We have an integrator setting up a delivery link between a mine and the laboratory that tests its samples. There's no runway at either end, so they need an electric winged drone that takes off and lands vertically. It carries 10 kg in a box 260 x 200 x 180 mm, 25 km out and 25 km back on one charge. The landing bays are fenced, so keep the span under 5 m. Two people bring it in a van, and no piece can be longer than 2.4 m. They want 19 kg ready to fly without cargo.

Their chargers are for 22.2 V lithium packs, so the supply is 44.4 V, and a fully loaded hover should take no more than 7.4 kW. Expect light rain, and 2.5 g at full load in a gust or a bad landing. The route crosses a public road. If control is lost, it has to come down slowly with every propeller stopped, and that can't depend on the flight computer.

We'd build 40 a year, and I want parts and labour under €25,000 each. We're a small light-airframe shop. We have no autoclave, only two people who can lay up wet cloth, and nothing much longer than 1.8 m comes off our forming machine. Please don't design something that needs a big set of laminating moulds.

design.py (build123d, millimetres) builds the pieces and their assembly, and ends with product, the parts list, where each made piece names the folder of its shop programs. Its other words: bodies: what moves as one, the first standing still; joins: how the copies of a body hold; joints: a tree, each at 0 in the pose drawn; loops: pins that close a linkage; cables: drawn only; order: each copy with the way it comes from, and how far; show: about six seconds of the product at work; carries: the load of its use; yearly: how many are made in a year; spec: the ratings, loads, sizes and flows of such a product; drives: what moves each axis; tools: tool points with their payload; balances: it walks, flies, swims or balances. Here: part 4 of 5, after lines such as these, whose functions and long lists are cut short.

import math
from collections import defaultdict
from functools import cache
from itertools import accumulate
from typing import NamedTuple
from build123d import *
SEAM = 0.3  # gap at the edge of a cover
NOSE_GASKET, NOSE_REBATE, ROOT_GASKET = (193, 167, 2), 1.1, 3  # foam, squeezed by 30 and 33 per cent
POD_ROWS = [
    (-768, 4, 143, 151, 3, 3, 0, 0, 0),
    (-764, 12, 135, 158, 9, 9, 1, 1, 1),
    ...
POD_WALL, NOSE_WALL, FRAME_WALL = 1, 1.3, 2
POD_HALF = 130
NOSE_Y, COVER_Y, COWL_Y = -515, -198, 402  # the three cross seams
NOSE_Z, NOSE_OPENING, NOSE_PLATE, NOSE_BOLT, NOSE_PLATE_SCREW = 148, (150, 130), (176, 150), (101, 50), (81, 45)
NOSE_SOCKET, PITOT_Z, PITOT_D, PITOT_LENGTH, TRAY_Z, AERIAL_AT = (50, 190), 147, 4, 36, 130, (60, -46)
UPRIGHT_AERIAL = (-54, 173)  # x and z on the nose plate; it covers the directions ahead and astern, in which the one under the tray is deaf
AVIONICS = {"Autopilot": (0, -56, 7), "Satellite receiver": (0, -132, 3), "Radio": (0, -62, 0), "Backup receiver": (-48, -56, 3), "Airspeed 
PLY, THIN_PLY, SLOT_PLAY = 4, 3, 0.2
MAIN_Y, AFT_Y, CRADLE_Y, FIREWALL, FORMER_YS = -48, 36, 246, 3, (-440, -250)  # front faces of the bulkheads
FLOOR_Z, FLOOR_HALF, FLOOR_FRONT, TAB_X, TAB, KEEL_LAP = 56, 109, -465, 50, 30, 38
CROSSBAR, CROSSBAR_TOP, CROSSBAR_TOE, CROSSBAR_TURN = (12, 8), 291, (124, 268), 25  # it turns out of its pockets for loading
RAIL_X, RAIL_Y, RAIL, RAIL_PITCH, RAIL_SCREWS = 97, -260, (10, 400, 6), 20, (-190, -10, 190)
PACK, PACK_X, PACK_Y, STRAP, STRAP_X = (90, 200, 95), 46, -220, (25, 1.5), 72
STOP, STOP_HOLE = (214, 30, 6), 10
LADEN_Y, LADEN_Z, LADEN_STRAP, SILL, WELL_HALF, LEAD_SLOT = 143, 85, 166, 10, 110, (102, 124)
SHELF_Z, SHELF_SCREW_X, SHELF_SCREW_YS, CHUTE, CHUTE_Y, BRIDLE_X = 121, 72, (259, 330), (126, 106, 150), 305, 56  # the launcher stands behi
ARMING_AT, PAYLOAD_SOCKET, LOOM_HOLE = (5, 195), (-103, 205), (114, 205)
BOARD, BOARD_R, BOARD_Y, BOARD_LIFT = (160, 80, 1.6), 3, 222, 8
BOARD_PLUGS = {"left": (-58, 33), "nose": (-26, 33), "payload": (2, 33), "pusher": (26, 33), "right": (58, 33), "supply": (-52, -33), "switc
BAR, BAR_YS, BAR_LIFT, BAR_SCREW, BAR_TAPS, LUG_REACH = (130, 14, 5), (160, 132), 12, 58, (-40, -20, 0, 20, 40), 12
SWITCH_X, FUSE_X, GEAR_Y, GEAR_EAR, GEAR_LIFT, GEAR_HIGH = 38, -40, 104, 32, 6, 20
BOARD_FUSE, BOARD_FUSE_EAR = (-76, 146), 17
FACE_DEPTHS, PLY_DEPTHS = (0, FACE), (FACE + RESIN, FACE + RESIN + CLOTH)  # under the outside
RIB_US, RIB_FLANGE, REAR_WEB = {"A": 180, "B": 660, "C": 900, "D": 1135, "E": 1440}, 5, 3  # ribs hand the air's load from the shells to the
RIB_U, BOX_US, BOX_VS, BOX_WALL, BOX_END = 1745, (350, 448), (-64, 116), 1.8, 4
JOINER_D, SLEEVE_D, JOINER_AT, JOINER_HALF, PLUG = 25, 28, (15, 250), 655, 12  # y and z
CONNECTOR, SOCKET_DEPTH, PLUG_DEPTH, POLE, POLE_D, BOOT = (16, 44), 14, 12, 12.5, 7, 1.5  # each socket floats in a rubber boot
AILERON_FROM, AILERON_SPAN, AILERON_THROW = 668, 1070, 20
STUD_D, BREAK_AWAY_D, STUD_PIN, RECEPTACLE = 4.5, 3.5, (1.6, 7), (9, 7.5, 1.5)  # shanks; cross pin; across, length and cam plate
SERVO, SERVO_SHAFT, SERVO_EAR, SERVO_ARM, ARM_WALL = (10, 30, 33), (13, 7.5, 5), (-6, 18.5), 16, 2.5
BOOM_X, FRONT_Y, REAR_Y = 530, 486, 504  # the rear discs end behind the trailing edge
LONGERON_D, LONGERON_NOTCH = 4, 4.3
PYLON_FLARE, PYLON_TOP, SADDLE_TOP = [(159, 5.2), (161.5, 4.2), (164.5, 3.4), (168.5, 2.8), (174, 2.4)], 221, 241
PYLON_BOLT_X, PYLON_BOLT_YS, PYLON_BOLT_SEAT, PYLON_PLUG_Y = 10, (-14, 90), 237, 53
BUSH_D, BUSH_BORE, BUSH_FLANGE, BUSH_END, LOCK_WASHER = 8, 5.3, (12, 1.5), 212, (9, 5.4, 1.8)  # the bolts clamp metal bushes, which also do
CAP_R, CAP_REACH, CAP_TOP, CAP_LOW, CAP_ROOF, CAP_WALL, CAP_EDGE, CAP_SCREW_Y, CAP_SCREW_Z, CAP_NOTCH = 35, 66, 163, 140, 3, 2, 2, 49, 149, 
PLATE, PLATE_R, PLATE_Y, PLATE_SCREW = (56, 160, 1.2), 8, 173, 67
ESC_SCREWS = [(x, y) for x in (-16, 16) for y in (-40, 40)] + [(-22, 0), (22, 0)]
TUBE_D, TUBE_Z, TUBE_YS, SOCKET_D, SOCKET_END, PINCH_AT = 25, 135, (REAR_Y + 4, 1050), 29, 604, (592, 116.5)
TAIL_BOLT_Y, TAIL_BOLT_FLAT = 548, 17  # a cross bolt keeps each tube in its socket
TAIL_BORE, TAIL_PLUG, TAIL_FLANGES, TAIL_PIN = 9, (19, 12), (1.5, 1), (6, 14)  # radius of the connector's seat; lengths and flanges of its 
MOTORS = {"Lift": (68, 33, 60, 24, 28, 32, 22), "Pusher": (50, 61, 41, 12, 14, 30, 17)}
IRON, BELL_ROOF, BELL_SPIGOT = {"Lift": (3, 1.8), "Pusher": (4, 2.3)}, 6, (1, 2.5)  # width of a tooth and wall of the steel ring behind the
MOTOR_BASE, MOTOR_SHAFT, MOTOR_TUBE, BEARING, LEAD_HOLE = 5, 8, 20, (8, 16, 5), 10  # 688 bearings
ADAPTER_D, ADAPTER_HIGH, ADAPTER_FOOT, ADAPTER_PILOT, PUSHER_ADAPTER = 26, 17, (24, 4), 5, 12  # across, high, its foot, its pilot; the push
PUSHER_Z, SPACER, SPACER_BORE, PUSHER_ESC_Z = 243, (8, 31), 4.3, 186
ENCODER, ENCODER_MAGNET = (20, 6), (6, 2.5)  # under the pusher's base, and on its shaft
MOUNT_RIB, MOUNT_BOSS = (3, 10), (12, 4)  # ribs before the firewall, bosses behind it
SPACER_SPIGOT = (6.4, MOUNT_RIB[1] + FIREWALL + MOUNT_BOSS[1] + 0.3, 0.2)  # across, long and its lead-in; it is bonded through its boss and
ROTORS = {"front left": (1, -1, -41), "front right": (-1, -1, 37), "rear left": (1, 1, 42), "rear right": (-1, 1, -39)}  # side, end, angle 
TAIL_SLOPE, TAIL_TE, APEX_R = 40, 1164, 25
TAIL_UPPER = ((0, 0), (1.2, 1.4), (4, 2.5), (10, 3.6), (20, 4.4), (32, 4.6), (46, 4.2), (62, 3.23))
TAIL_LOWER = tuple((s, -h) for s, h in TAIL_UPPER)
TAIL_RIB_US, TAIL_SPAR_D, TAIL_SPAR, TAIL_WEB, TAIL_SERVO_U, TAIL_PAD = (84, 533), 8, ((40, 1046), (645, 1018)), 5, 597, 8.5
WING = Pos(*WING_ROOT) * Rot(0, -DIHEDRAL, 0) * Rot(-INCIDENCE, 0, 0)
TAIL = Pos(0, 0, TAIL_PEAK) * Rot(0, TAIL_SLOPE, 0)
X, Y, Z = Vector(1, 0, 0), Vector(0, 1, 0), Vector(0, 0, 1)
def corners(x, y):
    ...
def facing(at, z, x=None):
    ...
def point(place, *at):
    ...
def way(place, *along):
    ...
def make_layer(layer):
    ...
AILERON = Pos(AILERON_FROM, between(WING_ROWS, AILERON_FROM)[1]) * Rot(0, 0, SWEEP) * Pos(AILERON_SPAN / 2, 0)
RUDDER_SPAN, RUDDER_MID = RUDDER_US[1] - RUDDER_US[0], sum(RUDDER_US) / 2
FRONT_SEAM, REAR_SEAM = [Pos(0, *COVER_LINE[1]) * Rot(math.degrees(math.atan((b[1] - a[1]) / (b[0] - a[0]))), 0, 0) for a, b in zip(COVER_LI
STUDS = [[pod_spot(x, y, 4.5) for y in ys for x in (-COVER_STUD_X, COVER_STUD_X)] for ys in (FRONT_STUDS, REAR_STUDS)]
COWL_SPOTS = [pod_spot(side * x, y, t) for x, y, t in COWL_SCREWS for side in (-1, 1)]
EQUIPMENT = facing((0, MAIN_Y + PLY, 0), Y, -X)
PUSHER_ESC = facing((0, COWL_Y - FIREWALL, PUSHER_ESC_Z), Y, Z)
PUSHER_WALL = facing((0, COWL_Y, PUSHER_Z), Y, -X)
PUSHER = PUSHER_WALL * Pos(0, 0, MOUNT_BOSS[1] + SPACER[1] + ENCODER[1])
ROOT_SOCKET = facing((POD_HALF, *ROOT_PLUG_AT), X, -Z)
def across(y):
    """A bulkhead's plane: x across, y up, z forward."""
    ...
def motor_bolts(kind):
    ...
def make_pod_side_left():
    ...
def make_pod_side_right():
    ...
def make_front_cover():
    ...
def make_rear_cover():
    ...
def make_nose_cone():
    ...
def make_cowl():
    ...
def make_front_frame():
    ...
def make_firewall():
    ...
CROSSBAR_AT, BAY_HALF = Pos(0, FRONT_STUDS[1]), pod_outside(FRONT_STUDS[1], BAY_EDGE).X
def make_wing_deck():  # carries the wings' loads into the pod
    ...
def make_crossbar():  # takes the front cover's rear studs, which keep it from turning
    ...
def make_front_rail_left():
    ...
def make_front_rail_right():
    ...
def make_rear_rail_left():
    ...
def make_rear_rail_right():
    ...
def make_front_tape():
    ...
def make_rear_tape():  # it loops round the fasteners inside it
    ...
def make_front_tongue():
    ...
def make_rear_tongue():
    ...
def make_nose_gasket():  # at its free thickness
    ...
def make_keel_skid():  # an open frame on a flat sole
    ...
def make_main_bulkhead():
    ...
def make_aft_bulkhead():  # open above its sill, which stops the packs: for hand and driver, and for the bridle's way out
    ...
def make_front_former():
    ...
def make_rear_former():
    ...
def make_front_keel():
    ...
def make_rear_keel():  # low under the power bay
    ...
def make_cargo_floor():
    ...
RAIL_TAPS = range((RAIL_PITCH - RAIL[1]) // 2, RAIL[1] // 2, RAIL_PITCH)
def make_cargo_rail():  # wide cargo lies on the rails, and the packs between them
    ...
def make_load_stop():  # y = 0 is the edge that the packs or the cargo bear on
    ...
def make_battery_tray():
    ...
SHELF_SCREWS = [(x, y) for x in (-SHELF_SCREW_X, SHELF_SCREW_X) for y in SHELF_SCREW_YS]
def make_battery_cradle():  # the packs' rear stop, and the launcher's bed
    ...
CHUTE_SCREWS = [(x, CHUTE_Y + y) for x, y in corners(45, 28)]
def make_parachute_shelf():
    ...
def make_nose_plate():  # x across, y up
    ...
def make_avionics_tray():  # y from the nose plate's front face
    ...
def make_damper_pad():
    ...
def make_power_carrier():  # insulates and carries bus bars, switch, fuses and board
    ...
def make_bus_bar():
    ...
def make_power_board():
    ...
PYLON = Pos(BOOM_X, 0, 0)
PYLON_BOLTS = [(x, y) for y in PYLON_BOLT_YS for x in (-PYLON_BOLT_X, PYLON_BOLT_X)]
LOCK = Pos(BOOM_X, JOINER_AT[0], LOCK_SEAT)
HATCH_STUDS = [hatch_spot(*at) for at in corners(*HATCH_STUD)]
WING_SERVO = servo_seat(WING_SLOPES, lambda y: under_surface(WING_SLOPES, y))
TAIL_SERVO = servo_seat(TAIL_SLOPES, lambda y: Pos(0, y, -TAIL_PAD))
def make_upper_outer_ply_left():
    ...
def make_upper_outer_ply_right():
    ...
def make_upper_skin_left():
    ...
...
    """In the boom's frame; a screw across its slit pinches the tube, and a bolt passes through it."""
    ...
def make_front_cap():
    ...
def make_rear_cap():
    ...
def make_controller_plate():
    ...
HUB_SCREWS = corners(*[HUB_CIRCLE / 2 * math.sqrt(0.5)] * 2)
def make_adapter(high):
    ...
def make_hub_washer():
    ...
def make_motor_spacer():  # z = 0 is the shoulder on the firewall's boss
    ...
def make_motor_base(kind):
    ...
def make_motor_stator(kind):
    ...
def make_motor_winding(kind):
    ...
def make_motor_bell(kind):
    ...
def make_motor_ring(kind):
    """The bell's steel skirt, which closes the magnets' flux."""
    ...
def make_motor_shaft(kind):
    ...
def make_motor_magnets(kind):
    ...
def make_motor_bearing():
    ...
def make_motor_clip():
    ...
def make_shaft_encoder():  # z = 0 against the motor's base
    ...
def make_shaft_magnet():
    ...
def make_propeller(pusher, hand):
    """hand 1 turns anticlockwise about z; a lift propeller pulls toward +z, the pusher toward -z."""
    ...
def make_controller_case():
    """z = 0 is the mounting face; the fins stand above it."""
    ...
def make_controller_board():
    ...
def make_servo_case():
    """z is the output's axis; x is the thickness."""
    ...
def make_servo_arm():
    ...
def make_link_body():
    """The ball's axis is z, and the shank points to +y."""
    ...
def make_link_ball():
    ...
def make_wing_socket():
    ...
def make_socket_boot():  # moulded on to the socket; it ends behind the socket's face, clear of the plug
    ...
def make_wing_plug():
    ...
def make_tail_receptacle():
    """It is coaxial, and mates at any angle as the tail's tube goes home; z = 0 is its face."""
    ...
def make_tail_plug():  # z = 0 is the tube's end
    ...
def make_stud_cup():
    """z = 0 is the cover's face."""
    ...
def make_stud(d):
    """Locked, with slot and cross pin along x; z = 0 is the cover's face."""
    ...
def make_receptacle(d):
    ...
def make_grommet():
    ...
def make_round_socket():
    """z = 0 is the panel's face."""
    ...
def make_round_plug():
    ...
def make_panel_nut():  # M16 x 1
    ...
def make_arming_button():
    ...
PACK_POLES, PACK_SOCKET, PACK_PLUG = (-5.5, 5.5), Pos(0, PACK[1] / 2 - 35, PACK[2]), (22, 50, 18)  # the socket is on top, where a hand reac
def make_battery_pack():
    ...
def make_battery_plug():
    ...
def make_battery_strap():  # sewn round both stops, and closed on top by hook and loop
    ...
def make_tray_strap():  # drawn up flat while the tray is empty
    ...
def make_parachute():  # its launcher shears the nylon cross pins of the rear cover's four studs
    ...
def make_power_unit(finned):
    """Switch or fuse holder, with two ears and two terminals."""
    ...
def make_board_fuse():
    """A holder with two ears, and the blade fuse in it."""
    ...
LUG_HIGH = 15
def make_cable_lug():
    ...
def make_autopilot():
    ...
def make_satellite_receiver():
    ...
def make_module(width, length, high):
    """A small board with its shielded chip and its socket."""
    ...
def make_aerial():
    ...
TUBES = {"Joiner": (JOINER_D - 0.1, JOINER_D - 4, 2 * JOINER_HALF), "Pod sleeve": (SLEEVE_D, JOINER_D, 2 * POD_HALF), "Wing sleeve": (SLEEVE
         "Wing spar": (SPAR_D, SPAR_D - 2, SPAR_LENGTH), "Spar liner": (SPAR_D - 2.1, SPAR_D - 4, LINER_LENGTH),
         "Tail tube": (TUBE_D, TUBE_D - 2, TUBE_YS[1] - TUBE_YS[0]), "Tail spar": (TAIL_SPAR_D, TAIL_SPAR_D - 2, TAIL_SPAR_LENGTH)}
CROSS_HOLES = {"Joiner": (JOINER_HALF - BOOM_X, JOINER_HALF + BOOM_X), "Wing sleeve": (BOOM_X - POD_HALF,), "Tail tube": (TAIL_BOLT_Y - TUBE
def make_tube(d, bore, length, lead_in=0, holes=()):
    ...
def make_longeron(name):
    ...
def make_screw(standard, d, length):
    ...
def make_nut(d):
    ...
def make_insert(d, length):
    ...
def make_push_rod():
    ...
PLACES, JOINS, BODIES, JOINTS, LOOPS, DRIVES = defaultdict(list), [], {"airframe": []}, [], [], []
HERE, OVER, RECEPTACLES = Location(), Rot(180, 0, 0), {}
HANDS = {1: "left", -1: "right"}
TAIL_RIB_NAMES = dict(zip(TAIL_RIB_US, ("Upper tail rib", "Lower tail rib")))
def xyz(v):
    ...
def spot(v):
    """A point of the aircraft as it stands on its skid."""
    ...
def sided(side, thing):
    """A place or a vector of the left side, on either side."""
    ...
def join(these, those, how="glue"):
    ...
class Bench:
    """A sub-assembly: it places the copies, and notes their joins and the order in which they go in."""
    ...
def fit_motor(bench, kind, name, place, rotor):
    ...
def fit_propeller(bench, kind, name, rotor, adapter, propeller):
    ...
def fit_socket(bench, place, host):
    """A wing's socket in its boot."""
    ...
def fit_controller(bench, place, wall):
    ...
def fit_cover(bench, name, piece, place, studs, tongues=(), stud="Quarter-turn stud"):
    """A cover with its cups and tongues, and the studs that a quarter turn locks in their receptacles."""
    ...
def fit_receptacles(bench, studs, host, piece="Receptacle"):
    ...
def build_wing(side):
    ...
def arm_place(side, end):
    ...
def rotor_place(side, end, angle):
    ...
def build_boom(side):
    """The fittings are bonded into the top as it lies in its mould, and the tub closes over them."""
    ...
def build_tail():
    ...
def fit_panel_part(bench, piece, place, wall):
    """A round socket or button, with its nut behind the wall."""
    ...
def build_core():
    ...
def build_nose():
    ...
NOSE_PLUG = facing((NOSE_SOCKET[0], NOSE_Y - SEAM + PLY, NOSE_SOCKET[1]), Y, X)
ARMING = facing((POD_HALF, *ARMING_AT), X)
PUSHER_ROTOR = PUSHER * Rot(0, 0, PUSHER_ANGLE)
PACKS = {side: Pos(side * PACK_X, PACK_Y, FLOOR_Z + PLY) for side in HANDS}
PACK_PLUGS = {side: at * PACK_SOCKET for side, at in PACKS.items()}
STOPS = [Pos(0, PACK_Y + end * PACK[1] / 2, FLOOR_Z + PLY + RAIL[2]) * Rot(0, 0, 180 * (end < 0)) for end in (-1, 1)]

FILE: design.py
def build_pod(pod):
    right = pod.put("Pod side right", HERE)
    core, deck, webs, walls = build_core()
    pod.take(core, X, 180)
    front = pod.put("Front frame", HERE, X, 180)
    fit_receptacles(pod, STUDS[0][:2], front)

    back = Bench("firewall")
    firewall = back.put("Firewall", HERE)
    back.inserts(3, [s * Pos(0, 0, -NOSE_WALL - 0.1) for s in COWL_SPOTS], firewall)
    back.put("Grommet", [PUSHER_WALL * Pos(0, y, -FIREWALL) for y in (0, MOTORS["Pusher"][6])], travel=10)
    fit_controller(back, PUSHER_ESC, FIREWALL)
    back.put("Motor spacer", [PUSHER * Pos(*at, -SPACER[1] - ENCODER[1]) for at in motor_bolts("Pusher")], on=firewall)
    back.put("Shaft encoder", PUSHER)
    motor = Bench("pusher motor")
    fit_motor(motor, "Pusher", "pusher", PUSHER, PUSHER_ROTOR)
    BODIES["pusher"] += motor.put("Shaft magnet", PUSHER_ROTOR * Pos(0, 0, 0.05), -Y, 10, BODIES["pusher"][1:2])
    back.take(motor, Y, 80)
    seats = [PUSHER_WALL * Pos(*at, MOUNT_BOSS[1] - SPACER_SPIGOT[1]) * OVER for at in motor_bolts("Pusher")]
    back.put("Washer M4", seats, travel=10)
    back.put("Cap screw M4x60", [seat * Pos(0, 0, 0.8) for seat in seats], travel=70)
    pod.take(back, X, 180)

    rails = {side: pod.put("Front rail " + HANDS[side], HERE, X, 280, front + deck) + pod.put("Rear rail " + HANDS[side], HERE, X, 280, deck + firewall) for side in (-1, 1)}
    for side, stud in zip((-1, 1), STUDS[1][2:]):
        fit_receptacles(pod, [stud], rails[side][1:], "Small receptacle")
    shell = Bench("left side")
    left = shell.put("Pod side left", HERE, on=right)
    fit_panel_part(shell, "Arming button", ARMING, POD_WALL)
    pod.take(shell, X, 180)
    for side, skin in ((1, left), (-1, right)):
        join(skin, deck + webs + walls + front + firewall + rails[side])
    pod.put("Keel skid", HERE, -Z, 30, left + right + webs)
    pod.put("Pod sleeve", facing((-POD_HALF, *JOINER_AT), X), X, 2 * POD_HALF + 10, deck)
    for side in HANDS:
        fit_socket(pod, sided(side, ROOT_SOCKET), deck)
    # Tapes and gaskets are self-adhesive on one face
    pod.put("Front tape", HERE, Z, 20, front + deck + [rails[side][0] for side in HANDS])
    pod.put("Rear tape", HERE, Z, 20, deck + firewall + [rails[side][1] for side in HANDS])
    pod.put("Nose gasket", across(NOSE_Y + NOSE_REBATE) * Pos(0, NOSE_Z), travel=20, on=front)
    pod.take(build_nose(), -Y, 40)
    pod.put("Cap screw M4x10", [facing((x, NOSE_Y + 3, NOSE_Z + z), Y) for x, z in corners(*NOSE_BOLT)], [Y * 120, Z * 220])  # the driver works along the empty bay
    pod.put("Round plug", NOSE_PLUG, [Y * 60, Z * 140])


def build_aircraft():
    craft = Bench("aircraft")
    build_pod(craft)
    craft.put("Joiner", facing((-JOINER_HALF, *JOINER_AT), X, Z), X, JOINER_HALF + POD_HALF + 10)
    for side, hand in HANDS.items():
        craft.take(build_wing(side), X * side, JOINER_HALF)
        craft.put("Button screw M4x45", sided(side, LOCK), travel=70)
        craft.take(build_boom(side), -Z, 30)
        bolts = [sided(side, PYLON * Pos(*at, PYLON_BOLT_SEAT + BUSH_FLANGE[1])) for at in PYLON_BOLTS]
        craft.put("Lock washer M5", bolts)
        craft.put("Cap screw M5x35", [b * Pos(0, 0, LOCK_WASHER[2]) for b in bolts], travel=80)
        fit_cover(craft, hand + " hatch", "Wing hatch " + hand, sided(side, WING), [sided(side, WING * s) for s in HATCH_STUDS])
    tail, tubes = build_tail()
    craft.take(tail, Y, SOCKET_END - TUBE_YS[0] + TAIL_PIN[1] + 10)
    for k, side in enumerate(HANDS):
        for screw, at, flat in (("Button screw M4x40", (TAIL_BOLT_Y, TUBE_Z), TAIL_BOLT_FLAT), ("Cap screw M4x20", PINCH_AT, 6)):
            place = sided(side, facing((BOOM_X, *at), X, Y))
            craft.put(screw, place * Pos(0, 0, flat), travel=45)
            craft.put("Lock nut M4", place * Pos(0, 0, -flat) * OVER, travel=15)
        join([f"Tail socket-{k + 1}"], tubes[side], "clamp")

    packs = craft.put("Battery pack", list(PACKS.values()), Z, 260)
    harness = Bench("pack harness")
    stops = harness.put("Load stop", STOPS)
    straps = harness.put("Battery strap", [Pos(side * STRAP_X, PACK_Y, FLOOR_Z + PLY) for side in HANDS], "tied", on=stops, how="tie")
    craft.take(harness, Z, 260)
    for strap, pack in zip(straps, packs):
        join([strap], [pack], "tie")
    seats = [stop * Pos(side * RAIL_X, STOP_HOLE, STOP[2]) for stop in STOPS for side in HANDS]
    craft.put("Washer M4", seats, travel=250)
    craft.put("Button screw M4x12", [seat * Pos(0, 0, 0.8) for seat in seats], travel=250)
    craft.put("Battery plug", list(PACK_PLUGS.values()), travel=180)
    crossbar = Bench("crossbar")
    fit_receptacles(crossbar, STUDS[0][2:], crossbar.put("Crossbar", HERE))
    craft.take(crossbar, Z, 50)
    craft.steps[-1]["turn"] = {"at": spot(CROSSBAR_AT.position), "axis": xyz(Z), "angle": CROSSBAR_TURN}
    chute = Bench("parachute")
    chute.put("Parachute shelf", Pos(0, 0, SHELF_Z))
    chute.put("Parachute", Pos(0, CHUTE_Y, SHELF_Z + PLY))
    chute.put("Button screw M4x10", [Pos(*at, SHELF_Z) * OVER for at in CHUTE_SCREWS], travel=20)
    craft.take(chute, Z, 200)
    craft.put("Button screw M4x10", [Pos(*at, SHELF_Z + PLY) for at in SHELF_SCREWS], travel=200)
    # In service the front cover comes off first; the rear one is then lifted at its front edge, and its rear tongue drawn out forward
    # The parachute shears the nylon cross pins of the break-away studs, and bows the cover off both tongues; these studs are thinner, so that none with a steel pin fits in their place
    fit_cover(craft, "rear cover", "Rear cover", REAR_SEAM, STUDS[1], ("Front tongue", "Rear tongue"), "Break-away stud")
    fit_cover(craft, "front cover", "Front cover", FRONT_SEAM, STUDS[0])
    craft.put("Cowl", HERE, Y, 120)
    craft.put("Button screw M3x6", COWL_SPOTS, travel=12)
    for name, (side, end, angle) in ROTORS.items():
        kit = ("Red adapter", "Anticlockwise propeller") if side * end > 0 else ("Black adapter", "Clockwise propeller")
        fit_propeller(craft, "Lift", name + " rotor", rotor_place(side, end, angle), *kit)
    fit_propeller(craft, "Pusher", "pusher", PUSHER_ROTOR, "Pusher adapter", "Pusher propeller")
    return craft


AIRCRAFT = build_aircraft()


# ======================================================================== wiring
RED, BLACK, GREY, WHITE = "red rubber", "black rubber", "grey rubber", "white rubber"
MAIN, HEAVY, LIGHT, PHASES, LOOM, BUNDLE, LEAD, WIRE, BEND = 9.5, 6, 5, 7, 6, 4.5, 2.5, 1.4, 3.2  # 4 AWG, 8 AWG, 10 AWG, three phases in a sleeve, 20, 9 and 3 cores, 22 AWG
PACK_LOOP = [(44, -90, 84), (116, -90, 84), (102, -90, 164)]  # the plus lead hangs in a loop behind its pack, and so reaches the packs' foremost station
MINUS_LOOP = [(-44, -78, 82), (LEAD_SLOT[0], -78, 82), (LEAD_SLOT[0], 24, 82), (-BAR_TAPS[1], 24, 82)]  # the minus lead's; it shares the plus lead's slot, so that both plugs and the link between them pass to the rear tray


def cable(d, finish, *points, side=1):
    """Straight between the points, with bends of BEND diameters' radius."""
    points = [sided(side, p) for p in points]
    ways = [(b - a).normalized() for a, b in zip(points, points[1:])]
    through = [(points[0], ways[0])]
    for corner, a, b in zip(points[1:], ways, ways[1:]):
        reach = BEND * d * math.tan(math.radians(a.get_angle(b)) / 2)
        through += [(corner - a * reach, a), (corner + b * reach, b)]
    through.append((points[-1], ways[-1]))
    through = [p for k, p in enumerate(through) if k in (0, len(through) - 1) or min((p[0] - through[k - 1][0]).length, (p[0] - through[-1][0]).length) > 1]
    return {"d": d, "finish": finish, "through": [["airframe", spot(p), xyz(w)] for p, w in through]}


def ribbon(points, across, cores=3, side=1):
    """Plus, minus and signal side by side; across says which way they lie at each point."""
    return [cable(WIRE, finish, *[Vector(p) + v * (k - (cores - 1) / 2) * (WIRE + 0.1) for p, v in zip(points, across)], side=side) for k, finish in enumerate((RED, BLACK, WHITE)[:cores])]


def bridle(x):
    """One of two legs: from the launcher's mouth to a loop round the joiner's sleeve, with nothing above it but the cover."""
    (y, z), r, face = JOINER_AT, SLEEVE_D / 2 + 2.6, CHUTE_Y - CHUTE[1] / 2
    through = [((x, face, z + 12), -Y), ((x, LADEN_Y, z - 8), -Y), ((x, y, z + r), -Y), ((x, y - r, z), -Z), ((x, y, z - r), Y), ((x, y + 60, z - 2), Y)]
    return {"d": 5, "finish": "yellow fabric", "through": [["airframe", spot(p), xyz(w)] for p, w in through]}


def off_wall(x, y, z, reach):
    """A terminal on the main bulkhead's equipment, and the point this far behind it."""
    return [point(EQUIPMENT, x, y, z), point(EQUIPMENT, x, y, z + reach)]


def from_lug(bar, tap, reach=22):
    return off_wall(BAR_TAPS[tap], BAR_YS[bar] + LUG_REACH, BAR_LIFT + BAR[2] + LUG_HIGH, reach)


def from_board(plug, reach, shift=0):
    return off_wall(BOARD_PLUGS[plug][0] + shift, BOARD_Y + BOARD_PLUGS[plug][1], BOARD_LIFT + BOARD[2], reach)


def from_gear(x, reach):
    return off_wall(x, GEAR_Y, GEAR_LIFT + GEAR_HIGH, reach)


def from_pack(side, pole, reach):
    return [point(PACK_PLUGS[side], PACK_POLES[pole], PACK_PLUG[1] / 2 + out, PACK_PLUG[2] / 2) for out in (0, reach)]


def pod_cables():
    socket = lambda dy, reach: [point(ROOT_SOCKET, 0, dy, -SOCKET_DEPTH - out) for out in (reach, 0)]
    supply = lambda dz, reach: [point(PUSHER_ESC, dz, 36 + out, -9) for out in (reach, 0)]
    switch = lambda dx: [point(EQUIPMENT, SWITCH_X + dx, GEAR_Y - 17 - out, GEAR_LIFT + 12) for out in (12, 0)]
    holder = lambda dy, reach: [point(EQUIPMENT, BOARD_FUSE[0] + 3.7, BOARD_FUSE[1] + dy, GEAR_LIFT + 14 + out) for out in (0, reach)]
    leads = [
        cable(MAIN, RED, *from_pack(1, 1, 40), *PACK_LOOP, (102, 16, 164), *from_gear(FUSE_X - 20, 34)[::-1]),
        cable(MAIN, RED, *from_gear(FUSE_X + 20, 32), (-19, 14, GEAR_Y - 14), *from_gear(SWITCH_X + 20, 32)[::-1]),
        cable(MAIN, RED, *from_gear(SWITCH_X - 20, 37), *from_lug(0, 3, 31)[::-1]),
        cable(MAIN, BLACK, *from_pack(1, 0, 40), *from_pack(-1, 1, 40)[::-1]),
        cable(MAIN, BLACK, *from_pack(-1, 0, 40), *MINUS_LOOP, *from_lug(1, 1, 36)[::-1]),
        cable(LEAD, RED, *[point(EQUIPMENT, FUSE_X - 20, GEAR_Y + 5.5 + up, GEAR_LIFT + GEAR_HIGH - 2) for up in (0, 6)], (64, -9, 121), *holder(-8, 15)[::-1]),
        cable(LEAD, RED, *holder(8, 20), *from_board("supply", 30, 2.5)[::-1]),
        cable(LEAD, BLACK, *from_lug(1, 3, 10), (30, -2, 158), (56, -2, 165), *from_board("supply", 32, -2.5)[::-1]),
        *ribbon([point(ARMING, 0, 0, -20), (92, *ARMING_AT), (88, -26, 75), *switch(-6)], [Y] * 5, 2),
        cable(LEAD, GREY, *from_board("switch", 16), (-84, -20, 180), (-84, -24, 75), *switch(6)),
        *ribbon([*from_board("parachute", 30), (-98, 20, 200), (-98, CHUTE_Y - 20, 200), (-CHUTE[0] / 2, CHUTE_Y - 20, 200)], [Z] * 5),
        *[bridle(side * BRIDLE_X) for side in HANDS],
        cable(BUNDLE, GREY, *from_board("payload", 26), (PAYLOAD_SOCKET[0], -8, 245), (PAYLOAD_SOCKET[0], -8, PAYLOAD_SOCKET[1]), (PAYLOAD_SOCKET[0], MAIN_Y + 11, PAYLOAD_SOCKET[1])),
        cable(LOOM, GREY, point(NOSE_PLUG, 20, 0, 21), point(NOSE_PLUG, 62, 0, 21), (122, -380, LOOM_HOLE[1]), (122, -120, LOOM_HOLE[1]), (LOOM_HOLE[0], -70, LOOM_HOLE[1]), (LOOM_HOLE[0], -12, LOOM_HOLE[1]), *from_board("nose", 22.4)[::-1]),
        cable(LIGHT, RED, *from_lug(0, 2, 44), (103, 31, 140), (103, 290, 142), (82, 352, 175), *supply(4.5, 30)),
        cable(LIGHT, BLACK, *from_lug(1, 2, 44), (103, 31, 130), (103, 290, 133), (82, 352, 166), *supply(-4.5, 30)),
        cable(LEAD, GREY, *from_board("pusher", 16), (-20, -14, 200), (101, 26, 185), (101, 120, 149), (101, 290, 149), (82, 352, 182), *supply(0, 20)),
        cable(PHASES, BLACK, point(PUSHER_ESC, 0, -36, -9), point(PUSHER_ESC, 0, -64, -9), (-64, 368, 260), point(PUSHER, 0, MOTORS["Pusher"][6], -71), point(PUSHER, 0, MOTORS["Pusher"][6], MOTOR_BASE + 2)),
        cable(BUNDLE, GREY, point(PUSHER, 0, 0, -ENCODER[1]), (0, 368, PUSHER_Z), point(PUSHER_ESC, 0, -4, -31), point(PUSHER_ESC, 0, -4, -7.3)),
    ]
    for side, hand in HANDS.items():
        leads += [cable(HEAVY, RED, *from_lug(0, 0, 20), (84, 30, 208), *socket(-POLE, 26), side=side),
                  cable(HEAVY, BLACK, *from_lug(1, 0, 24), (94, 26, 190), (94, 60, 204), *socket(POLE, 24), side=side),
                  cable(BUNDLE, GREY, *from_board("left", 15), (72, -20, 222), (76, 40, 222), *socket(0, 36), side=side)]
    return leads


def nose_cables():
    at = lambda name, dx, dy, dz: Vector(AVIONICS[name]) + (dx, dy + NOSE_Y - SEAM, dz + TRAY_Z)
    port = lambda dx, dy, reach: [at("Autopilot", dx, dy, 9 + out) for out in (0, reach)]
    leads = [
        cable(LOOM, GREY, *port(0, 35, 60), (NOSE_SOCKET[0], -588, NOSE_SOCKET[1]), point(NOSE_PLUG, 0, 0, -11)),
        cable(LEAD, GREY, *port(0, -35, 16), at("Satellite receiver", 0, 0, 29), at("Satellite receiver", 0, 0, 15)),
        cable(LEAD, GREY, *port(-13, 26, 14), at("Backup receiver", 0, 12, 27), at("Backup receiver", 0, 12, 6)),
        cable(LEAD, GREY, *port(13, 26, 14), at("Airspeed sensor", 0, 9, 27), at("Airspeed sensor", 0, 9, 6)),
        cable(LEAD, GREY, *port(-13, -35, 14), at("Radio", -38, -38, 30), at("Radio", -38, -38, -24), at("Radio", 0, 26, -24), at("Radio", 0, 26, -6)),
        # The hose lies in a loop, so that the rack comes right out before it is pulled off the sensor
        cable(PITOT_D, "clear", (0, POD_ROWS[0][0] + PITOT_LENGTH, PITOT_Z), (0, -705, PITOT_Z), (-30, -670, 178), (-50, -590, 205), (30, -590, 208), (52, -660, 170), at("Airspeed sensor", 0, -70, 5), at("Airspeed sensor", 0, -9.6, 5)),
    ]
    upright = [point(across(NOSE_Y - SEAM), *UPRIGHT_AERIAL, out) for out in (16, 1.2)]
    return leads + [cable(1.5, BLACK, at("Radio", 14.4, 0, -6), at("Radio", AERIAL_AT[0], 0, -8), at("Radio", AERIAL_AT[0], 0, -1.2)),
                    cable(1.5, BLACK, at("Radio", -14.4, 0, -6), at("Radio", -71, 0, -6), at("Radio", -71, 0, 20), *upright)]


def wing_cables(side):
    root = lambda dy: [point(ROOT_SOCKET, 0, dy, PLUG_DEPTH + out) for out in (0, 30)]
    box = lambda dy, up=0: point(WING, *(HARNESS_WAY[1] + (0, dy, up)))
    pylon = lambda dy: [box(dy), *[Vector(BOOM_X, PYLON_PLUG_Y + dy, PYLON_TOP + PLUG_DEPTH + out) for out in (22, 0)]]
    seat = WING * AILERON * WING_SERVO
    servo = [point(seat, -14 * side, y, 8.3) for y in (-27, -SERVO[1] / 2)]
    outboard = [box(6, 3), Vector(BOOM_X, PYLON_PLUG_Y + 6, 256), *[point(WING, *p) for p in SERVO_WAY]]
    return [cable(HEAVY, RED, *root(-POLE), *pylon(-POLE), side=side), cable(HEAVY, BLACK, *root(POLE), *pylon(POLE), side=side), cable(BUNDLE, GREY, *root(0), *pylon(0), side=side),
            *ribbon([*root(6), *outboard, *servo], [Z] * 9, side=side)]

def boom_cables(side):
    socket = lambda dx, dy, low: [Vector(BOOM_X + dx, PYLON_PLUG_Y + dy, z) for z in (PYLON_TOP - SOCKET_DEPTH, low)]
    leads = []
    for end in (-1, 1):
        on_arm = lambda *points: [point(arm_place(1, end), *p) for p in points]
        supply = lambda dx: on_arm((-end * dx, PLATE_Y + 100, 151), (-end * dx, PLATE_Y + 36, 152))
        leads += [cable(LIGHT, finish, *socket(dx * 0.7, 15 * end, 146), *supply(dx), side=side) for finish, dx in ((RED, 4.5), (BLACK, -4.5))]
        leads += [cable(LEAD, GREY, *socket(-2, 5 * end, 140), *supply(0), side=side)]
        exit_r = MOTORS["Lift"][6]
        leads += [cable(PHASES, BLACK, *on_arm((0, PLATE_Y - 36, 151), (0, 122, 151), (0, 86, 130.5), (0, exit_r, 130.5), (0, exit_r, CAP_TOP + MOTOR_BASE + 2)), side=side)]
    seat, face = Pos(TAIL_SERVO_U, TAIL_TE) * TAIL_SERVO, SERVO_SHAFT[0] if side > 0 else SERVO[2] - SERVO_SHAFT[0]
    servo = point(TAIL * seat, face, -2, TAIL_PAD)
    leads += ribbon([*socket(2.5, 0, 132), (BOOM_X + 6, 300, 132), (BOOM_X + 7, TUBE_YS[0] - TAIL_PLUG[0] - TAIL_FLANGES[1], TUBE_Z)], [Y, Y + Z, Z, Z], side=side)
    inward = way(TAIL, -1, 0, 0)
    return leads + ribbon([(BOOM_X, TUBE_YS[0] + TAIL_PLUG[1], TUBE_Z + 7), (BOOM_X, SOCKET_END, TUBE_Z + 7), (BOOM_X, servo.Y, TUBE_Z), servo], [inward, inward, inward - Y, -Y], side=side)


if __name__ == "__main__":
    assembly = Compound(children=[
        *[at * make_pod_side_left() for at in PLACES["Pod side left"]],  # Pod side left
        *[at * make_pod_side_right() for at in PLACES["Pod side right"]],  # Pod side right
        *[at * make_front_cover() for at in PLACES["Front cover"]],  # Front cover
        *[at * make_rear_cover() for at in PLACES["Rear cover"]],  # Rear cover
        *[at * make_upper_skin_left() for at in PLACES["Upper skin left"]],  # Upper skin left
        *[at * make_upper_skin_right() for at in PLACES["Upper skin right"]],  # Upper skin right
        *[at * make_lower_skin_left() for at in PLACES["Lower skin left"]],  # Lower skin left
        *[at * make_lower_skin_right() for at in PLACES["Lower skin right"]],  # Lower skin right
        *[at * make_tail_skin_a() for at in PLACES["Tail skin A"]],  # Tail skin A
        *[at * make_tail_skin_b() for at in PLACES["Tail skin B"]],  # Tail skin B
        *[at * make_wing_layer("Upper inner ply") for at in PLACES["Upper inner ply left"]],  # Upper inner ply left
        *[at * make_wing_layer("Upper inner ply", -1) for at in PLACES["Upper inner ply right"]],  # Upper inner ply right
        *[at * make_upper_outer_ply_left() for at in PLACES["Upper outer ply left"]],  # Upper outer ply left
        *[at * make_upper_outer_ply_right() for at in PLACES["Upper outer ply right"]],  # Upper outer ply right
        *[at * make_wing_layer("Upper inner core") for at in PLACES["Upper inner core left"]],  # Upper inner core left
        *[at * make_wing_layer("Upper inner core", -1) for at in PLACES["Upper inner core right"]],  # Upper inner core right
        *[at * make_wing_layer("Upper outer core") for at in PLACES["Upper outer core left"]],  # Upper outer core left
        *[at * make_wing_layer("Upper outer core", -1) for at in PLACES["Upper outer core right"]],  # Upper outer core right
        *[at * make_wing_layer("Lower inner ply") for at in PLACES["Lower inner ply left"]],  # Lower inner ply left
        *[at * make_wing_layer("Lower inner ply", -1) for at in PLACES["Lower inner ply right"]],  # Lower inner ply right
        *[at * make_wing_layer("Lower outer ply") for at in PLACES["Lower outer ply left"]],  # Lower outer ply left
        *[at * make_wing_layer("Lower outer ply", -1) for at in PLACES["Lower outer ply right"]],  # Lower outer ply right
        *[at * make_wing_layer("Lower inner core") for at in PLACES["Lower inner core left"]],  # Lower inner core left
        *[at * make_wing_layer("Lower inner core", -1) for at in PLACES["Lower inner core right"]],  # Lower inner core right
        *[at * make_wing_layer("Lower outer core") for at in PLACES["Lower outer core left"]],  # Lower outer core left
        *[at * make_wing_layer("Lower outer core", -1) for at in PLACES["Lower outer core right"]],  # Lower outer core right
        *[at * make_tail_skin(TAIL_UPPER, PLY_DEPTHS) for at in PLACES["Tail ply A"]],  # Tail ply A
        *[at * make_tail_skin(TAIL_LOWER, PLY_DEPTHS) for at in PLACES["Tail ply B"]],  # Tail ply B
        *[at * make_layer(tail_core(TAIL_UPPER)) for at in PLACES["Tail core A"]],  # Tail core A
        *[at * make_layer(tail_core(TAIL_LOWER)) for at in PLACES["Tail core B"]],  # Tail core B
        *[at * make_nose_cone() for at in PLACES["Nose cone"]],  # Nose cone
        *[at * make_cowl() for at in PLACES["Cowl"]],  # Cowl
        *[at * make_keel_skid() for at in PLACES["Keel skid"]],  # Keel skid
        *[at * make_wing_tip_left() for at in PLACES["Wing tip left"]],  # Wing tip left
        *[at * make_wing_tip_right() for at in PLACES["Wing tip right"]],  # Wing tip right
        *[at * make_wing_hatch_left() for at in PLACES["Wing hatch left"]],  # Wing hatch left
        *[at * make_wing_hatch_right() for at in PLACES["Wing hatch right"]],  # Wing hatch right
        *[at * make_saddle_left() for at in PLACES["Saddle left"]],  # Saddle left
        *[at * make_saddle_right() for at in PLACES["Saddle right"]],  # Saddle right
        *[at * make_boom_top() for at in PLACES["Boom top"]],  # Boom top
        *[at * make_boom_tub("face") for at in PLACES["Boom tub"]],  # Boom tub
        *[at * make_boom_top_ply() for at in PLACES["Boom top ply"]],  # Boom top ply
        *[at * make_boom_tub("ply") for at in PLACES["Boom tub ply"]],  # Boom tub ply
        *[at * make_pylon_ply() for at in PLACES["Pylon ply"]],  # Pylon ply
        *[at * make_pylon_head() for at in PLACES["Pylon head"]],  # Pylon head
        *[at * make_pylon_frame() for at in PLACES["Pylon frame"]],  # Pylon frame
        *[at * make_boom_leg() for at in PLACES["Boom leg"]],  # Boom leg
        *[at * make_front_mount() for at in PLACES["Front mount"]],  # Front mount
        *[at * make_rear_mount() for at in PLACES["Rear mount"]],  # Rear mount
        *[at * make_plate_block() for at in PLACES["Plate block"]],  # Plate block
        *[at * make_servo_hatch() for at in PLACES["Servo hatch"]],  # Servo hatch
        *[at * make_tail_apex() for at in PLACES["Tail apex"]],  # Tail apex
        *[at * make_tail_corner_left() for at in PLACES["Tail corner left"]],  # Tail corner left
        *[at * make_tail_corner_right() for at in PLACES["Tail corner right"]],  # Tail corner right
        *[at * make_tail_socket() for at in PLACES["Tail socket"]],  # Tail socket
        *[at * make_front_frame() for at in PLACES["Front frame"]],  # Front frame
        *[at * make_firewall() for at in PLACES["Firewall"]],  # Firewall
        *[at * make_wing_deck() for at in PLACES["Wing deck"]],  # Wing deck
        *[at * make_front_rail_left() for at in PLACES["Front rail left"]],  # Front rail left
        *[at * make_front_rail_right() for at in PLACES["Front rail right"]],  # Front rail right
        *[at * make_rear_rail_left() for at in PLACES["Rear rail left"]],  # Rear rail left
        *[at * make_rear_rail_right() for at in PLACES["Rear rail right"]],  # Rear rail right
        *[at * make_battery_cradle() for at in PLACES["Battery cradle"]],  # Battery cradle
        *[at * make_power_carrier() for at in PLACES["Power carrier"]],  # Power carrier
        *[at * make_pylon_box_left() for at in PLACES["Pylon box left"]],  # Pylon box left
        *[at * make_pylon_box_right() for at in PLACES["Pylon box right"]],  # Pylon box right
        *[at * make_sleeve_plug() for at in PLACES["Sleeve plug"]],  # Sleeve plug
        *[at * make_spar_shoe_left() for at in PLACES["Spar shoe left"]],  # Spar shoe left
        *[at * make_spar_shoe_right() for at in PLACES["Spar shoe right"]],  # Spar shoe right
        *[at * make_crossbar() for at in PLACES["Crossbar"]],  # Crossbar
        *[at * make_horn() for at in PLACES["Horn"]],  # Horn
        *[at * make_front_tongue() for at in PLACES["Front tongue"]],  # Front tongue
        *[at * make_rear_tongue() for at in PLACES["Rear tongue"]],  # Rear tongue
        *[at * make_main_bulkhead() for at in PLACES["Main bulkhead"]],  # Main bulkhead
        *[at * make_aft_bulkhead() for at in PLACES["Aft bulkhead"]],  # Aft bulkhead
        *[at * make_front_former() for at in PLACES["Front former"]],  # Front former
        *[at * make_rear_former() for at in PLACES["Rear former"]],  # Rear former
        *[at * make_front_keel() for at in PLACES["Front keel"]],  # Front keel
        *[at * make_rear_keel() for at in PLACES["Rear keel"]],  # Rear keel
        *[at * make_cargo_floor() for at in PLACES["Cargo floor"]],  # Cargo floor
        *[at * make_battery_tray() for at in PLACES["Battery tray"]],  # Battery tray
        *[at * make_parachute_shelf() for at in PLACES["Parachute shelf"]],  # Parachute shelf
        *[at * make_nose_plate() for at in PLACES["Nose plate"]],  # Nose plate
        *[at * make_avionics_tray() for at in PLACES["Avionics tray"]],  # Avionics tray
        *[at * make_root_rib() for at in PLACES["Root rib"]],  # Root rib
        *[at * make_servo_frame() for at in PLACES["Servo frame"]],  # Servo frame
        *[at * make_wing_rib(RIB_US["A"]) for at in PLACES["Wing rib A"]],  # Wing rib A
        *[at * make_wing_rib(RIB_US["B"]) for at in PLACES["Wing rib B"]],  # Wing rib B
        *[at * make_wing_rib(RIB_US["C"]) for at in PLACES["Wing rib C"]],  # Wing rib C
        *[at * make_wing_rib(RIB_US["D"]) for at in PLACES["Wing rib D"]],  # Wing rib D
        *[at * make_wing_rib(RIB_US["E"]) for at in PLACES["Wing rib E"]],  # Wing rib E
        *[at * make_wing_rib(RIB_U) for at in PLACES["Wing rib K"]],  # Wing rib K
        *[at * make_rear_web() for at in PLACES["Rear web"]],  # Rear web
        *[at * make_load_stop() for at in PLACES["Load stop"]],  # Load stop
        *[at * make_tail_rib(TAIL_RIB_US[0]) for at in PLACES["Upper tail rib"]],  # Upper tail rib
        *[at * make_tail_rib(TAIL_RIB_US[1]) for at in PLACES["Lower tail rib"]],  # Lower tail rib
        *[at * make_tail_web() for at in PLACES["Tail web"]],  # Tail web
        *[at * make_surface("Aileron") for at in PLACES["Aileron"]],  # Aileron
        *[at * make_surface_core("Aileron") for at in PLACES["Aileron core"]],  # Aileron core
        *[at * make_surface("Ruddervator left") for at in PLACES["Ruddervator left"]],  # Ruddervator left
        *[at * make_surface_core("Ruddervator left") for at in PLACES["Ruddervator left core"]],  # Ruddervator left core
        *[at * make_surface("Ruddervator right") for at in PLACES["Ruddervator right"]],  # Ruddervator right
        *[at * make_surface_core("Ruddervator right") for at in PLACES["Ruddervator right core"]],  # Ruddervator right core
        *[at * make_root_gasket() for at in PLACES["Root gasket"]],  # Root gasket
        *[at * make_nose_gasket() for at in PLACES["Nose gasket"]],  # Nose gasket
        *[at * make_damper_pad() for at in PLACES["Damper pad"]],  # Damper pad
        *[at * make_front_cap() for at in PLACES["Front cap"]],  # Front cap
        *[at * make_rear_cap() for at in PLACES["Rear cap"]],  # Rear cap
        *[at * make_controller_plate() for at in PLACES["Controller plate"]],  # Controller plate
        *[at * make_hub_washer() for at in PLACES["Hub washer"]],  # Hub washer
        *[at * make_motor_spacer() for at in PLACES["Motor spacer"]],  # Motor spacer
        *[at * make_adapter(ADAPTER_HIGH) for at in PLACES["Black adapter"]],  # Black adapter
        *[at * make_adapter(ADAPTER_HIGH) for at in PLACES["Red adapter"]],  # Red adapter
        *[at * make_adapter(PUSHER_ADAPTER) for at in PLACES["Pusher adapter"]],  # Pusher adapter
        *[at * make_root_pin() for at in PLACES["Root pin"]],  # Root pin
        *[at * make_pylon_bush() for at in PLACES["Pylon bush"]],  # Pylon bush
        *[at * make_cargo_rail() for at in PLACES["Cargo rail"]],  # Cargo rail
        *[at * make_bus_bar() for at in PLACES["Bus bar"]],  # Bus bar
        *[at * make_power_board() for at in PLACES["Power board"]],  # Power board
        *[at * make_motor_base("Lift") for at in PLACES["Lift motor base"]],  # Lift motor base
        *[at * make_motor_stator("Lift") for at in PLACES["Lift motor stator"]],  # Lift motor stator
        *[at * make_motor_winding("Lift") for at in PLACES["Lift motor winding"]],  # Lift motor winding
        *[at * make_motor_bearing() for at in PLACES["Lift motor bearing"]],  # Lift motor bearing
        *[at * make_motor_bell("Lift") for at in PLACES["Lift motor bell"]],  # Lift motor bell
        *[at * make_motor_shaft("Lift") for at in PLACES["Lift motor shaft"]],  # Lift motor shaft
        *[at * make_motor_ring("Lift") for at in PLACES["Lift motor flux ring"]],  # Lift motor flux ring
        *[at * make_motor_magnets("Lift") for at in PLACES["Lift motor magnets"]],  # Lift motor magnets
        *[at * make_motor_clip() for at in PLACES["Lift motor clip"]],  # Lift motor clip
        *[at * make_motor_base("Pusher") for at in PLACES["Pusher motor base"]],  # Pusher motor base
        *[at * make_motor_stator("Pusher") for at in PLACES["Pusher motor stator"]],  # Pusher motor stator
        *[at * make_motor_winding("Pusher") for at in PLACES["Pusher motor winding"]],  # Pusher motor winding
        *[at * make_motor_bearing() for at in PLACES["Pusher motor bearing"]],  # Pusher motor bearing
        *[at * make_motor_bell("Pusher") for at in PLACES["Pusher motor bell"]],  # Pusher motor bell
        *[at * make_motor_shaft("Pusher") for at in PLACES["Pusher motor shaft"]],  # Pusher motor shaft
        *[at * make_motor_ring("Pusher") for at in PLACES["Pusher motor flux ring"]],  # Pusher motor flux ring
        *[at * make_motor_magnets("Pusher") for at in PLACES["Pusher motor magnets"]],  # Pusher motor magnets
        *[at * make_motor_clip() for at in PLACES["Pusher motor clip"]],  # Pusher motor clip
        *[at * make_shaft_encoder() for at in PLACES["Shaft encoder"]],  # Shaft encoder
        *[at * make_shaft_magnet() for at in PLACES["Shaft magnet"]],  # Shaft magnet
        *[at * make_propeller(False, 1) for at in PLACES["Anticlockwise propeller"]],  # Anticlockwise propeller
        *[at * make_propeller(False, -1) for at in PLACES["Clockwise propeller"]],  # Clockwise propeller
        *[at * make_propeller(True, 1) for at in PLACES["Pusher propeller"]],  # Pusher propeller
        *[at * make_controller_case() for at in PLACES["Controller case"]],  # Controller case
        *[at * make_controller_board() for at in PLACES["Controller board"]],  # Controller board
        *[at * make_servo_case() for at in PLACES["Servo case"]],  # Servo case
        *[at * make_servo_arm() for at in PLACES["Servo arm"]],  # Servo arm
        *[at * make_link_body() for at in PLACES["Link body"]],  # Link body
        *[at * make_link_ball() for at in PLACES["Link ball"]],  # Link ball
        *[at * make_hinge_tape(AILERON_SPAN) for at in PLACES["Aileron hinge"]],  # Aileron hinge
        *[at * make_hinge_tape(RUDDER_SPAN) for at in PLACES["Ruddervator hinge"]],  # Ruddervator hinge
        *[at * make_tube(*TUBES["Joiner"], 0.3, CROSS_HOLES["Joiner"]) for at in PLACES["Joiner"]],  # Joiner
        *[at * make_tube(*TUBES["Pod sleeve"], 0.3) for at in PLACES["Pod sleeve"]],  # Pod sleeve
        *[at * make_tube(*TUBES["Wing sleeve"], 0.3, CROSS_HOLES["Wing sleeve"]) for at in PLACES["Wing sleeve"]],  # Wing sleeve
        *[at * make_tube(*TUBES["Wing spar"], 0.3) for at in PLACES["Wing spar"]],  # Wing spar
        *[at * make_tube(*TUBES["Spar liner"], 0.3) for at in PLACES["Spar liner"]],  # Spar liner
        *[at * make_tube(*TUBES["Tail tube"], 0.3, CROSS_HOLES["Tail tube"]) for at in PLACES["Tail tube"]],  # Tail tube
        *[at * make_tube(*TUBES["Tail spar"], 0.3) for at in PLACES["Tail spar"]],  # Tail spar
        *[at * make_longeron("Upper longeron") for at in PLACES["Upper longeron"]],  # Upper longeron
        *[at * make_longeron("Lower longeron") for at in PLACES["Lower longeron"]],  # Lower longeron
        *[at * make_wing_nose_tape_left() for at in PLACES["Wing nose tape left"]],  # Wing nose tape left
        *[at * make_wing_nose_tape_right() for at in PLACES["Wing nose tape right"]],  # Wing nose tape right
        *[at * make_tail_nose_tape() for at in PLACES["Tail nose tape"]],  # Tail nose tape
        *[at * make_tube(PITOT_D, 2.5, PITOT_LENGTH) for at in PLACES["Pitot tube"]],  # Pitot tube
        *[at * make_front_tape() for at in PLACES["Front tape"]],  # Front tape
        *[at * make_rear_tape() for at in PLACES["Rear tape"]],  # Rear tape
        *[at * make_battery_pack() for at in PLACES["Battery pack"]],  # Battery pack
        *[at * make_battery_plug() for at in PLACES["Battery plug"]],  # Battery plug
        *[at * make_battery_strap() for at in PLACES["Battery strap"]],  # Battery strap
        *[at * make_tray_strap() for at in PLACES["Tray strap"]],  # Tray strap
        *[at * make_board_fuse() for at in PLACES["Board fuse"]],  # Board fuse
        *[at * make_power_unit(False) for at in PLACES["Main fuse"]],  # Main fuse
        *[at * make_power_unit(True) for at in PLACES["Power switch"]],  # Power switch
        *[at * make_cable_lug() for at in PLACES["Cable lug"]],  # Cable lug
        *[at * make_wing_socket() for at in PLACES["Wing socket"]],  # Wing socket
        *[at * make_socket_boot() for at in PLACES["Socket boot"]],  # Socket boot
        *[at * make_wing_plug() for at in PLACES["Wing plug"]],  # Wing plug
        *[at * make_tail_receptacle() for at in PLACES["Tail receptacle"]],  # Tail receptacle
        *[at * make_tail_plug() for at in PLACES["Tail plug"]],  # Tail plug
        *[at * make_grommet() for at in PLACES["Grommet"]],  # Grommet
        *[at * make_round_socket() for at in PLACES["Round socket"]],  # Round socket
        *[at * make_round_plug() for at in PLACES["Round plug"]],  # Round plug
        *[at * make_arming_button() for at in PLACES["Arming button"]],  # Arming button
        *[at * make_panel_nut() for at in PLACES["Panel nut"]],  # Panel nut
        *[at * make_parachute() for at in PLACES["Parachute"]],  # Parachute
        *[at * make_autopilot() for at in PLACES["Autopilot"]],  # Autopilot
        *[at * make_satellite_receiver() for at in PLACES["Satellite receiver"]],  # Satellite receiver
        *[at * make_module(36, 58, 10) for at in PLACES["Radio"]],  # Radio
        *[at * make_module(20, 30, 6) for at in PLACES["Backup receiver"]],  # Backup receiver
        *[at * make_module(16, 24, 8) for at in PLACES["Airspeed sensor"]],  # Airspeed sensor
        *[at * make_aerial() for at in PLACES["Aerial"]],  # Aerial
        *[at * make_screw("ISO4762", 2, 10) for at in PLACES["Cap screw M2x10"]],  # Cap screw M2x10
        *[at * make_screw("ISO4762", 4, 8) for at in PLACES["Cap screw M4x8"]],  # Cap screw M4x8
        *[at * make_screw("ISO4762", 4, 10) for at in PLACES["Cap screw M4x10"]],  # Cap screw M4x10
        *[at * make_screw("ISO4762", 4, 20) for at in PLACES["Cap screw M4x20"]],  # Cap screw M4x20
        *[at * make_screw("ISO4762", 4, 60) for at in PLACES["Cap screw M4x60"]],  # Cap screw M4x60
        *[at * make_screw("ISO4762", 5, 6) for at in PLACES["Cap screw M5x6"]],  # Cap screw M5x6
        *[at * make_screw("ISO4762", 5, 35) for at in PLACES["Cap screw M5x35"]],  # Cap screw M5x35
        *[at * make_screw("ISO7380", 2.5, 6) for at in PLACES["Button screw M2.5x6"]],  # Button screw M2.5x6
        *[at * make_screw("ISO7380", 2.5, 8) for at in PLACES["Button screw M2.5x8"]],  # Button screw M2.5x8
        *[at * make_screw("ISO7380", 3, 6) for at in PLACES["Button screw M3x6"]],  # Button screw M3x6
        *[at * make_screw("ISO7380", 3, 8) for at in PLACES["Button screw M3x8"]],  # Button screw M3x8
        *[at * make_screw("ISO7380", 3, 25) for at in PLACES["Button screw M3x25"]],  # Button screw M3x25
        *[at * make_screw("ISO7380", 3, 30) for at in PLACES["Button screw M3x30"]],  # Button screw M3x30
        *[at * make_screw("ISO7380", 4, 10) for at in PLACES["Button screw M4x10"]],  # Button screw M4x10
        *[at * make_screw("ISO7380", 4, 12) for at in PLACES["Button screw M4x12"]],  # Button screw M4x12
        *[at * make_screw("ISO7380", 4, 40) for at in PLACES["Button screw M4x40"]],  # Button screw M4x40
        *[at * make_screw("ISO7380", 4, 45) for at in PLACES["Button screw M4x45"]],  # Button screw M4x45
        *[at * make_stud_cup() for at in PLACES["Stud cup"]],  # Stud cup
        *[at * make_stud(STUD_D) for at in PLACES["Quarter-turn stud"]],  # Quarter-turn stud
        *[at * make_stud(BREAK_AWAY_D) for at in PLACES["Break-away stud"]],  # Break-away stud
        *[at * make_receptacle(STUD_D) for at in PLACES["Receptacle"]],  # Receptacle
        *[at * make_receptacle(BREAK_AWAY_D) for at in PLACES["Small receptacle"]],  # Small receptacle
        *[at * make_screw("TAPPING", 2.2, 6.5) for at in PLACES["Tapping screw"]],  # Tapping screw
        *[at * make_nut(2) for at in PLACES["Nut M2"]],  # Nut M2
        *[at * make_nut(3) for at in PLACES["Nut M3"]],  # Nut M3
        *[at * make_nut(4) for at in PLACES["Lock nut M4"]],  # Lock nut M4
        *[at * make_tube(9, 4.3, 0.8) for at in PLACES["Washer M4"]],  # Washer M4
        *[at * make_tube(*LOCK_WASHER) for at in PLACES["Lock washer M5"]],  # Lock washer M5
        *[at * make_insert(3, 4) for at in PLACES["Insert M3"]],  # Insert M3
        *[at * make_insert(4, 6) for at in PLACES["Insert M4"]],  # Insert M4
        *[at * make_insert(5, 8) for at in PLACES["Insert M5"]],  # Insert M5
        *[at * make_push_rod() for at in PLACES["Push rod"]],  # Push rod
    ])


BEIGE, ORANGE, NYLON, PLYWOOD, FOAM, ANODISED, CARBON_LOOK = "#d6d3c0 paint", "#f0561a paint", "black plastic", "plywood", "black foam", "#18181a anodised", "#2e3034 plastic"
AL, CARBON = "aluminium 6061-T6", "carbon fibre"
LIFT_MOTOR, PUSHER_MOTOR = "outrunner motor 6014, 220 rpm/V, 44 V 100 A, N42SH magnets", "outrunner motor 4140, 230 rpm/V, 44 V 70 A, N42SH magnets"
CONTROLLER, WING_SERVO_UNIT = "potted brushless speed controller 12S 52 V 120 A, with encoder input and propeller parking", "flat waterproof digital servo 30 x 10, 7.4 V 1.1 N m, 2.2 A stalled, with a plug-in lead"
WING_SOCKET, CARBON_TAPE = "keyed floating socket in a rubber boot, 2 poles 150 A, 250 A peak, and 9 signals 5 A", "woven carbon tape 40 x 0.15, laid in epoxy"
CLOTH_LOOK, CORE_LOOK = "#26282c fabric", "#ece6cc foam"
HEADS = {"Cap": "ISO4762", "Button": "ISO7380"}
SERVOS, LIFT_ROTORS = [d["joint"] for d in DRIVES if d["joint"].endswith("servo")], {name + " rotor": side * end for name, (side, end, _) in ROTORS.items()}


def made(material, finish, *names, **more):
    return {name: {"folder": name.lower().replace(" ", "_"), "material": material, "finish": finish, **more} for name in names}


def bought(name, material, finish, grams, **more):
    return {"bought": name, "material": material, "finish": finish, "grams": grams, **more}


def tapped(d, at, length, along=Z):
    return {"male": False, "d": d, "pitch": {2.5: 0.45, 3: 0.5, 4: 0.7, 5: 0.8}[d], "from": xyz(at), "to": xyz(Vector(at) + along * length)}


def panel_thread(male, z0, z1):
    return {"male": male, "d": 16, "pitch": 1, "from": [0, 0, z0], "to": [0, 0, z1]}


def flight(lift, pusher, roll, pitch, seconds):
    """Turns of the rotors and the pusher so far, and the servos' angles."""
    servos = {name: roll * (1 if "left" in name else -1) if "aileron" in name else pitch for name in SERVOS}
    return {"move": {**{name: 360 * lift * hand for name, hand in LIFT_ROTORS.items()}, "pusher": 360 * pusher, **servos}, "seconds": seconds, "steady": lift > 0}


product = {
    "name": "Long-wing VTOL quadplane",
    "yearly": 40,
    "pieces": {
        **made("ASA", BEIGE, "Pod side left", "Pod side right", "Front cover", "Rear cover", "Upper skin left", "Upper skin right", "Lower skin left", "Lower skin right", "Boom top", "Boom tub"),
        **made("ASA", ORANGE, "Tail skin A", "Tail skin B"),
        **made("PA12", BEIGE, "Nose cone", "Cowl", "Keel skid", "Wing tip left", "Wing tip right", "Wing hatch left", "Wing hatch right", "Saddle left", "Saddle right", "Tail socket", "Rear mount", "Servo hatch", "Boom leg"),
        **made("PA12", ORANGE, "Tail apex", "Tail corner left", "Tail corner right"),
        **made("PA12", NYLON, "Front frame", "Firewall", "Wing deck", "Front rail left", "Front rail right", "Rear rail left", "Rear rail right", "Battery cradle", "Power carrier", "Pylon box left", "Pylon box right", "Spar shoe left", "Spar shoe right", "Crossbar", "Sleeve plug", "Pylon head", "Front mount", "Plate block", "Servo frame", "Horn", "Front tongue", "Rear tongue"),
        **made("plywood", PLYWOOD, "Main bulkhead", "Aft bulkhead", "Front former", "Rear former", "Front keel", "Rear keel", "Cargo floor", "Battery tray", "Parachute shelf", "Nose plate", "Avionics tray", "Load stop", "Pylon frame", "Root rib", *["Wing rib " + name for name in (*RIB_US, "K")], *TAIL_RIB_NAMES.values()),
        **made("spruce", "spruce", "Rear web", "Tail web"),
        **made("fabric", CLOTH_LOOK, *[f"{name} {hand}" for name in WING_LAYERS if "ply" in name for hand in HANDS.values()], "Tail ply A", "Tail ply B", "Boom top ply", "Boom tub ply", "Pylon ply"),
        **made("foam", CORE_LOOK, *[f"{name} {hand}" for name in WING_LAYERS if "core" in name for hand in HANDS.values()], "Tail core A", "Tail core B", *[name + " core" for name in SURFACES]),
        **made("fabric", BEIGE, "Aileron"),
        **made("fabric", ORANGE, "Ruddervator left", "Ruddervator right"),
        **made("foam", FOAM, "Root gasket", "Nose gasket", "Damper pad"),
        **made(AL, ANODISED, "Front cap", "Rear cap", "Controller plate", "Motor spacer", "Pusher adapter"),
        **made(AL, "#9aa2a6 anodised", "Hub washer"),
        **made(AL, "aluminium", "Root pin", "Pylon bush"),
        **made("aluminium 6063-T6", "aluminium", "Cargo rail", threads=[tapped(4, (0, y, 0), RAIL[2]) for y in RAIL_TAPS]),
        **made("FR4", "green plastic", "Power board"),
        **made(AL, ANODISED, "Black adapter", folder="adapter"),
        **made(AL, "#a8161c anodised", "Red adapter", folder="adapter"),
        **made("copper", "copper", "Bus bar", threads=[tapped(5, (x, 0, 0), BAR[2]) for x in BAR_TAPS]),
        **{name: bought(f"ground carbon tube {d:g} x {bore} x {length}" + ", cross-drilled" * (name in CROSS_HOLES), CARBON, CARBON_LOOK, round(1.55e-3 * math.pi / 4 * (d * d - bore * bore) * length)) for name, (d, bore, length) in TUBES.items()},
        **{name: bought(f"pultruded carbon rod {LONGERON_D} x {length}", CARBON, CARBON_LOOK, round(1.55e-3 * math.pi / 4 * LONGERON_D ** 2 * length)) for name, length in LONGERON_LENGTHS.items()},
        **{name: bought(f"{CARBON_TAPE}, {name.lower()}", "fabric", CLOTH_LOOK, grams) for name, grams in (("Wing nose tape left", 15), ("Wing nose tape right", 15), ("Tail nose tape", 4))},
        "Lift motor base": bought(LIFT_MOTOR, AL, ANODISED, 32, threads=[tapped(4, (*at, 0), MOTOR_BASE) for at in motor_bolts("Lift")]),
        "Lift motor stator": bought(LIFT_MOTOR, "electrical steel M270-35A", "steel", 181),
        "Lift motor winding": bought(LIFT_MOTOR, "copper", "copper", 76),
        "Lift motor bearing": bought(LIFT_MOTOR, "bearing steel 100Cr6", "steel", 4),
        "Lift motor bell": bought(LIFT_MOTOR, AL, ANODISED, 44, threads=[tapped(3, (*at, MOTORS["Lift"][1] - BELL_ROOF), BELL_ROOF) for at in HUB_SCREWS]),
        "Lift motor shaft": bought(LIFT_MOTOR, "stainless steel 420", "stainless steel", 14),
        "Lift motor flux ring": bought(LIFT_MOTOR, "mild steel S235", "#18181a paint", 58),
        "Lift motor magnets": bought(LIFT_MOTOR, "neodymium", "nickel", 32),
        "Lift motor clip": bought(LIFT_MOTOR, "spring steel", "blackened steel", 0.3),
        "Pusher motor base": bought(PUSHER_MOTOR, AL, ANODISED, 30, threads=[tapped(4, (*at, 0), MOTOR_BASE) for at in motor_bolts("Pusher")]),
        "Pusher motor stator": bought(PUSHER_MOTOR, "electrical steel M270-35A", "steel", 228),
        "Pusher motor winding": bought(PUSHER_MOTOR, "copper", "copper", 76),
        "Pusher motor bearing": bought(PUSHER_MOTOR, "bearing steel 100Cr6", "steel", 4),
        "Pusher motor bell": bought(PUSHER_MOTOR, AL, ANODISED, 25, threads=[tapped(3, (*at, MOTORS["Pusher"][1] - BELL_ROOF), BELL_ROOF) for at in HUB_SCREWS]),
        "Pusher motor shaft": bought(PUSHER_MOTOR, "stainless steel 420", "stainless steel", 25),
        "Pusher motor flux ring": bought(PUSHER_MOTOR, "mild steel S235", "#18181a paint", 130),
        "Pusher motor magnets": bought(PUSHER_MOTOR, "neodymium", "nickel", 63),
        "Pusher motor clip": bought(PUSHER_MOTOR, "spring steel", "blackened steel", 0.3),

        "Shaft encoder": bought("sealed magnetic shaft encoder 5 V, 12 bit, on a 30 mm cross mount", AL, ANODISED, 9),
        "Shaft magnet": bought("diametric magnet 6 x 2.5", "neodymium", "nickel", 0.5),
        "Anticlockwise propeller": bought("carbon propeller 22 x 7.4, anticlockwise", CARBON, CARBON_LOOK, 46),
        "Clockwise propeller": bought("carbon propeller 22 x 7.4, clockwise", CARBON, CARBON_LOOK, 46),
        "Pusher propeller": bought("carbon pusher propeller 19 x 12", CARBON, CARBON_LOOK, 52),
        "Controller case": bought(CONTROLLER, AL, ANODISED, 62, threads=[tapped(2.5, (*at, -7), 7) for at in ESC_SCREWS]),
        "Controller board": bought(CONTROLLER, "FR4", "dark green plastic", 40),
        "Servo case": bought(WING_SERVO_UNIT, AL, ANODISED, 27),
        "Servo arm": bought(WING_SERVO_UNIT, AL, "aluminium", 2),
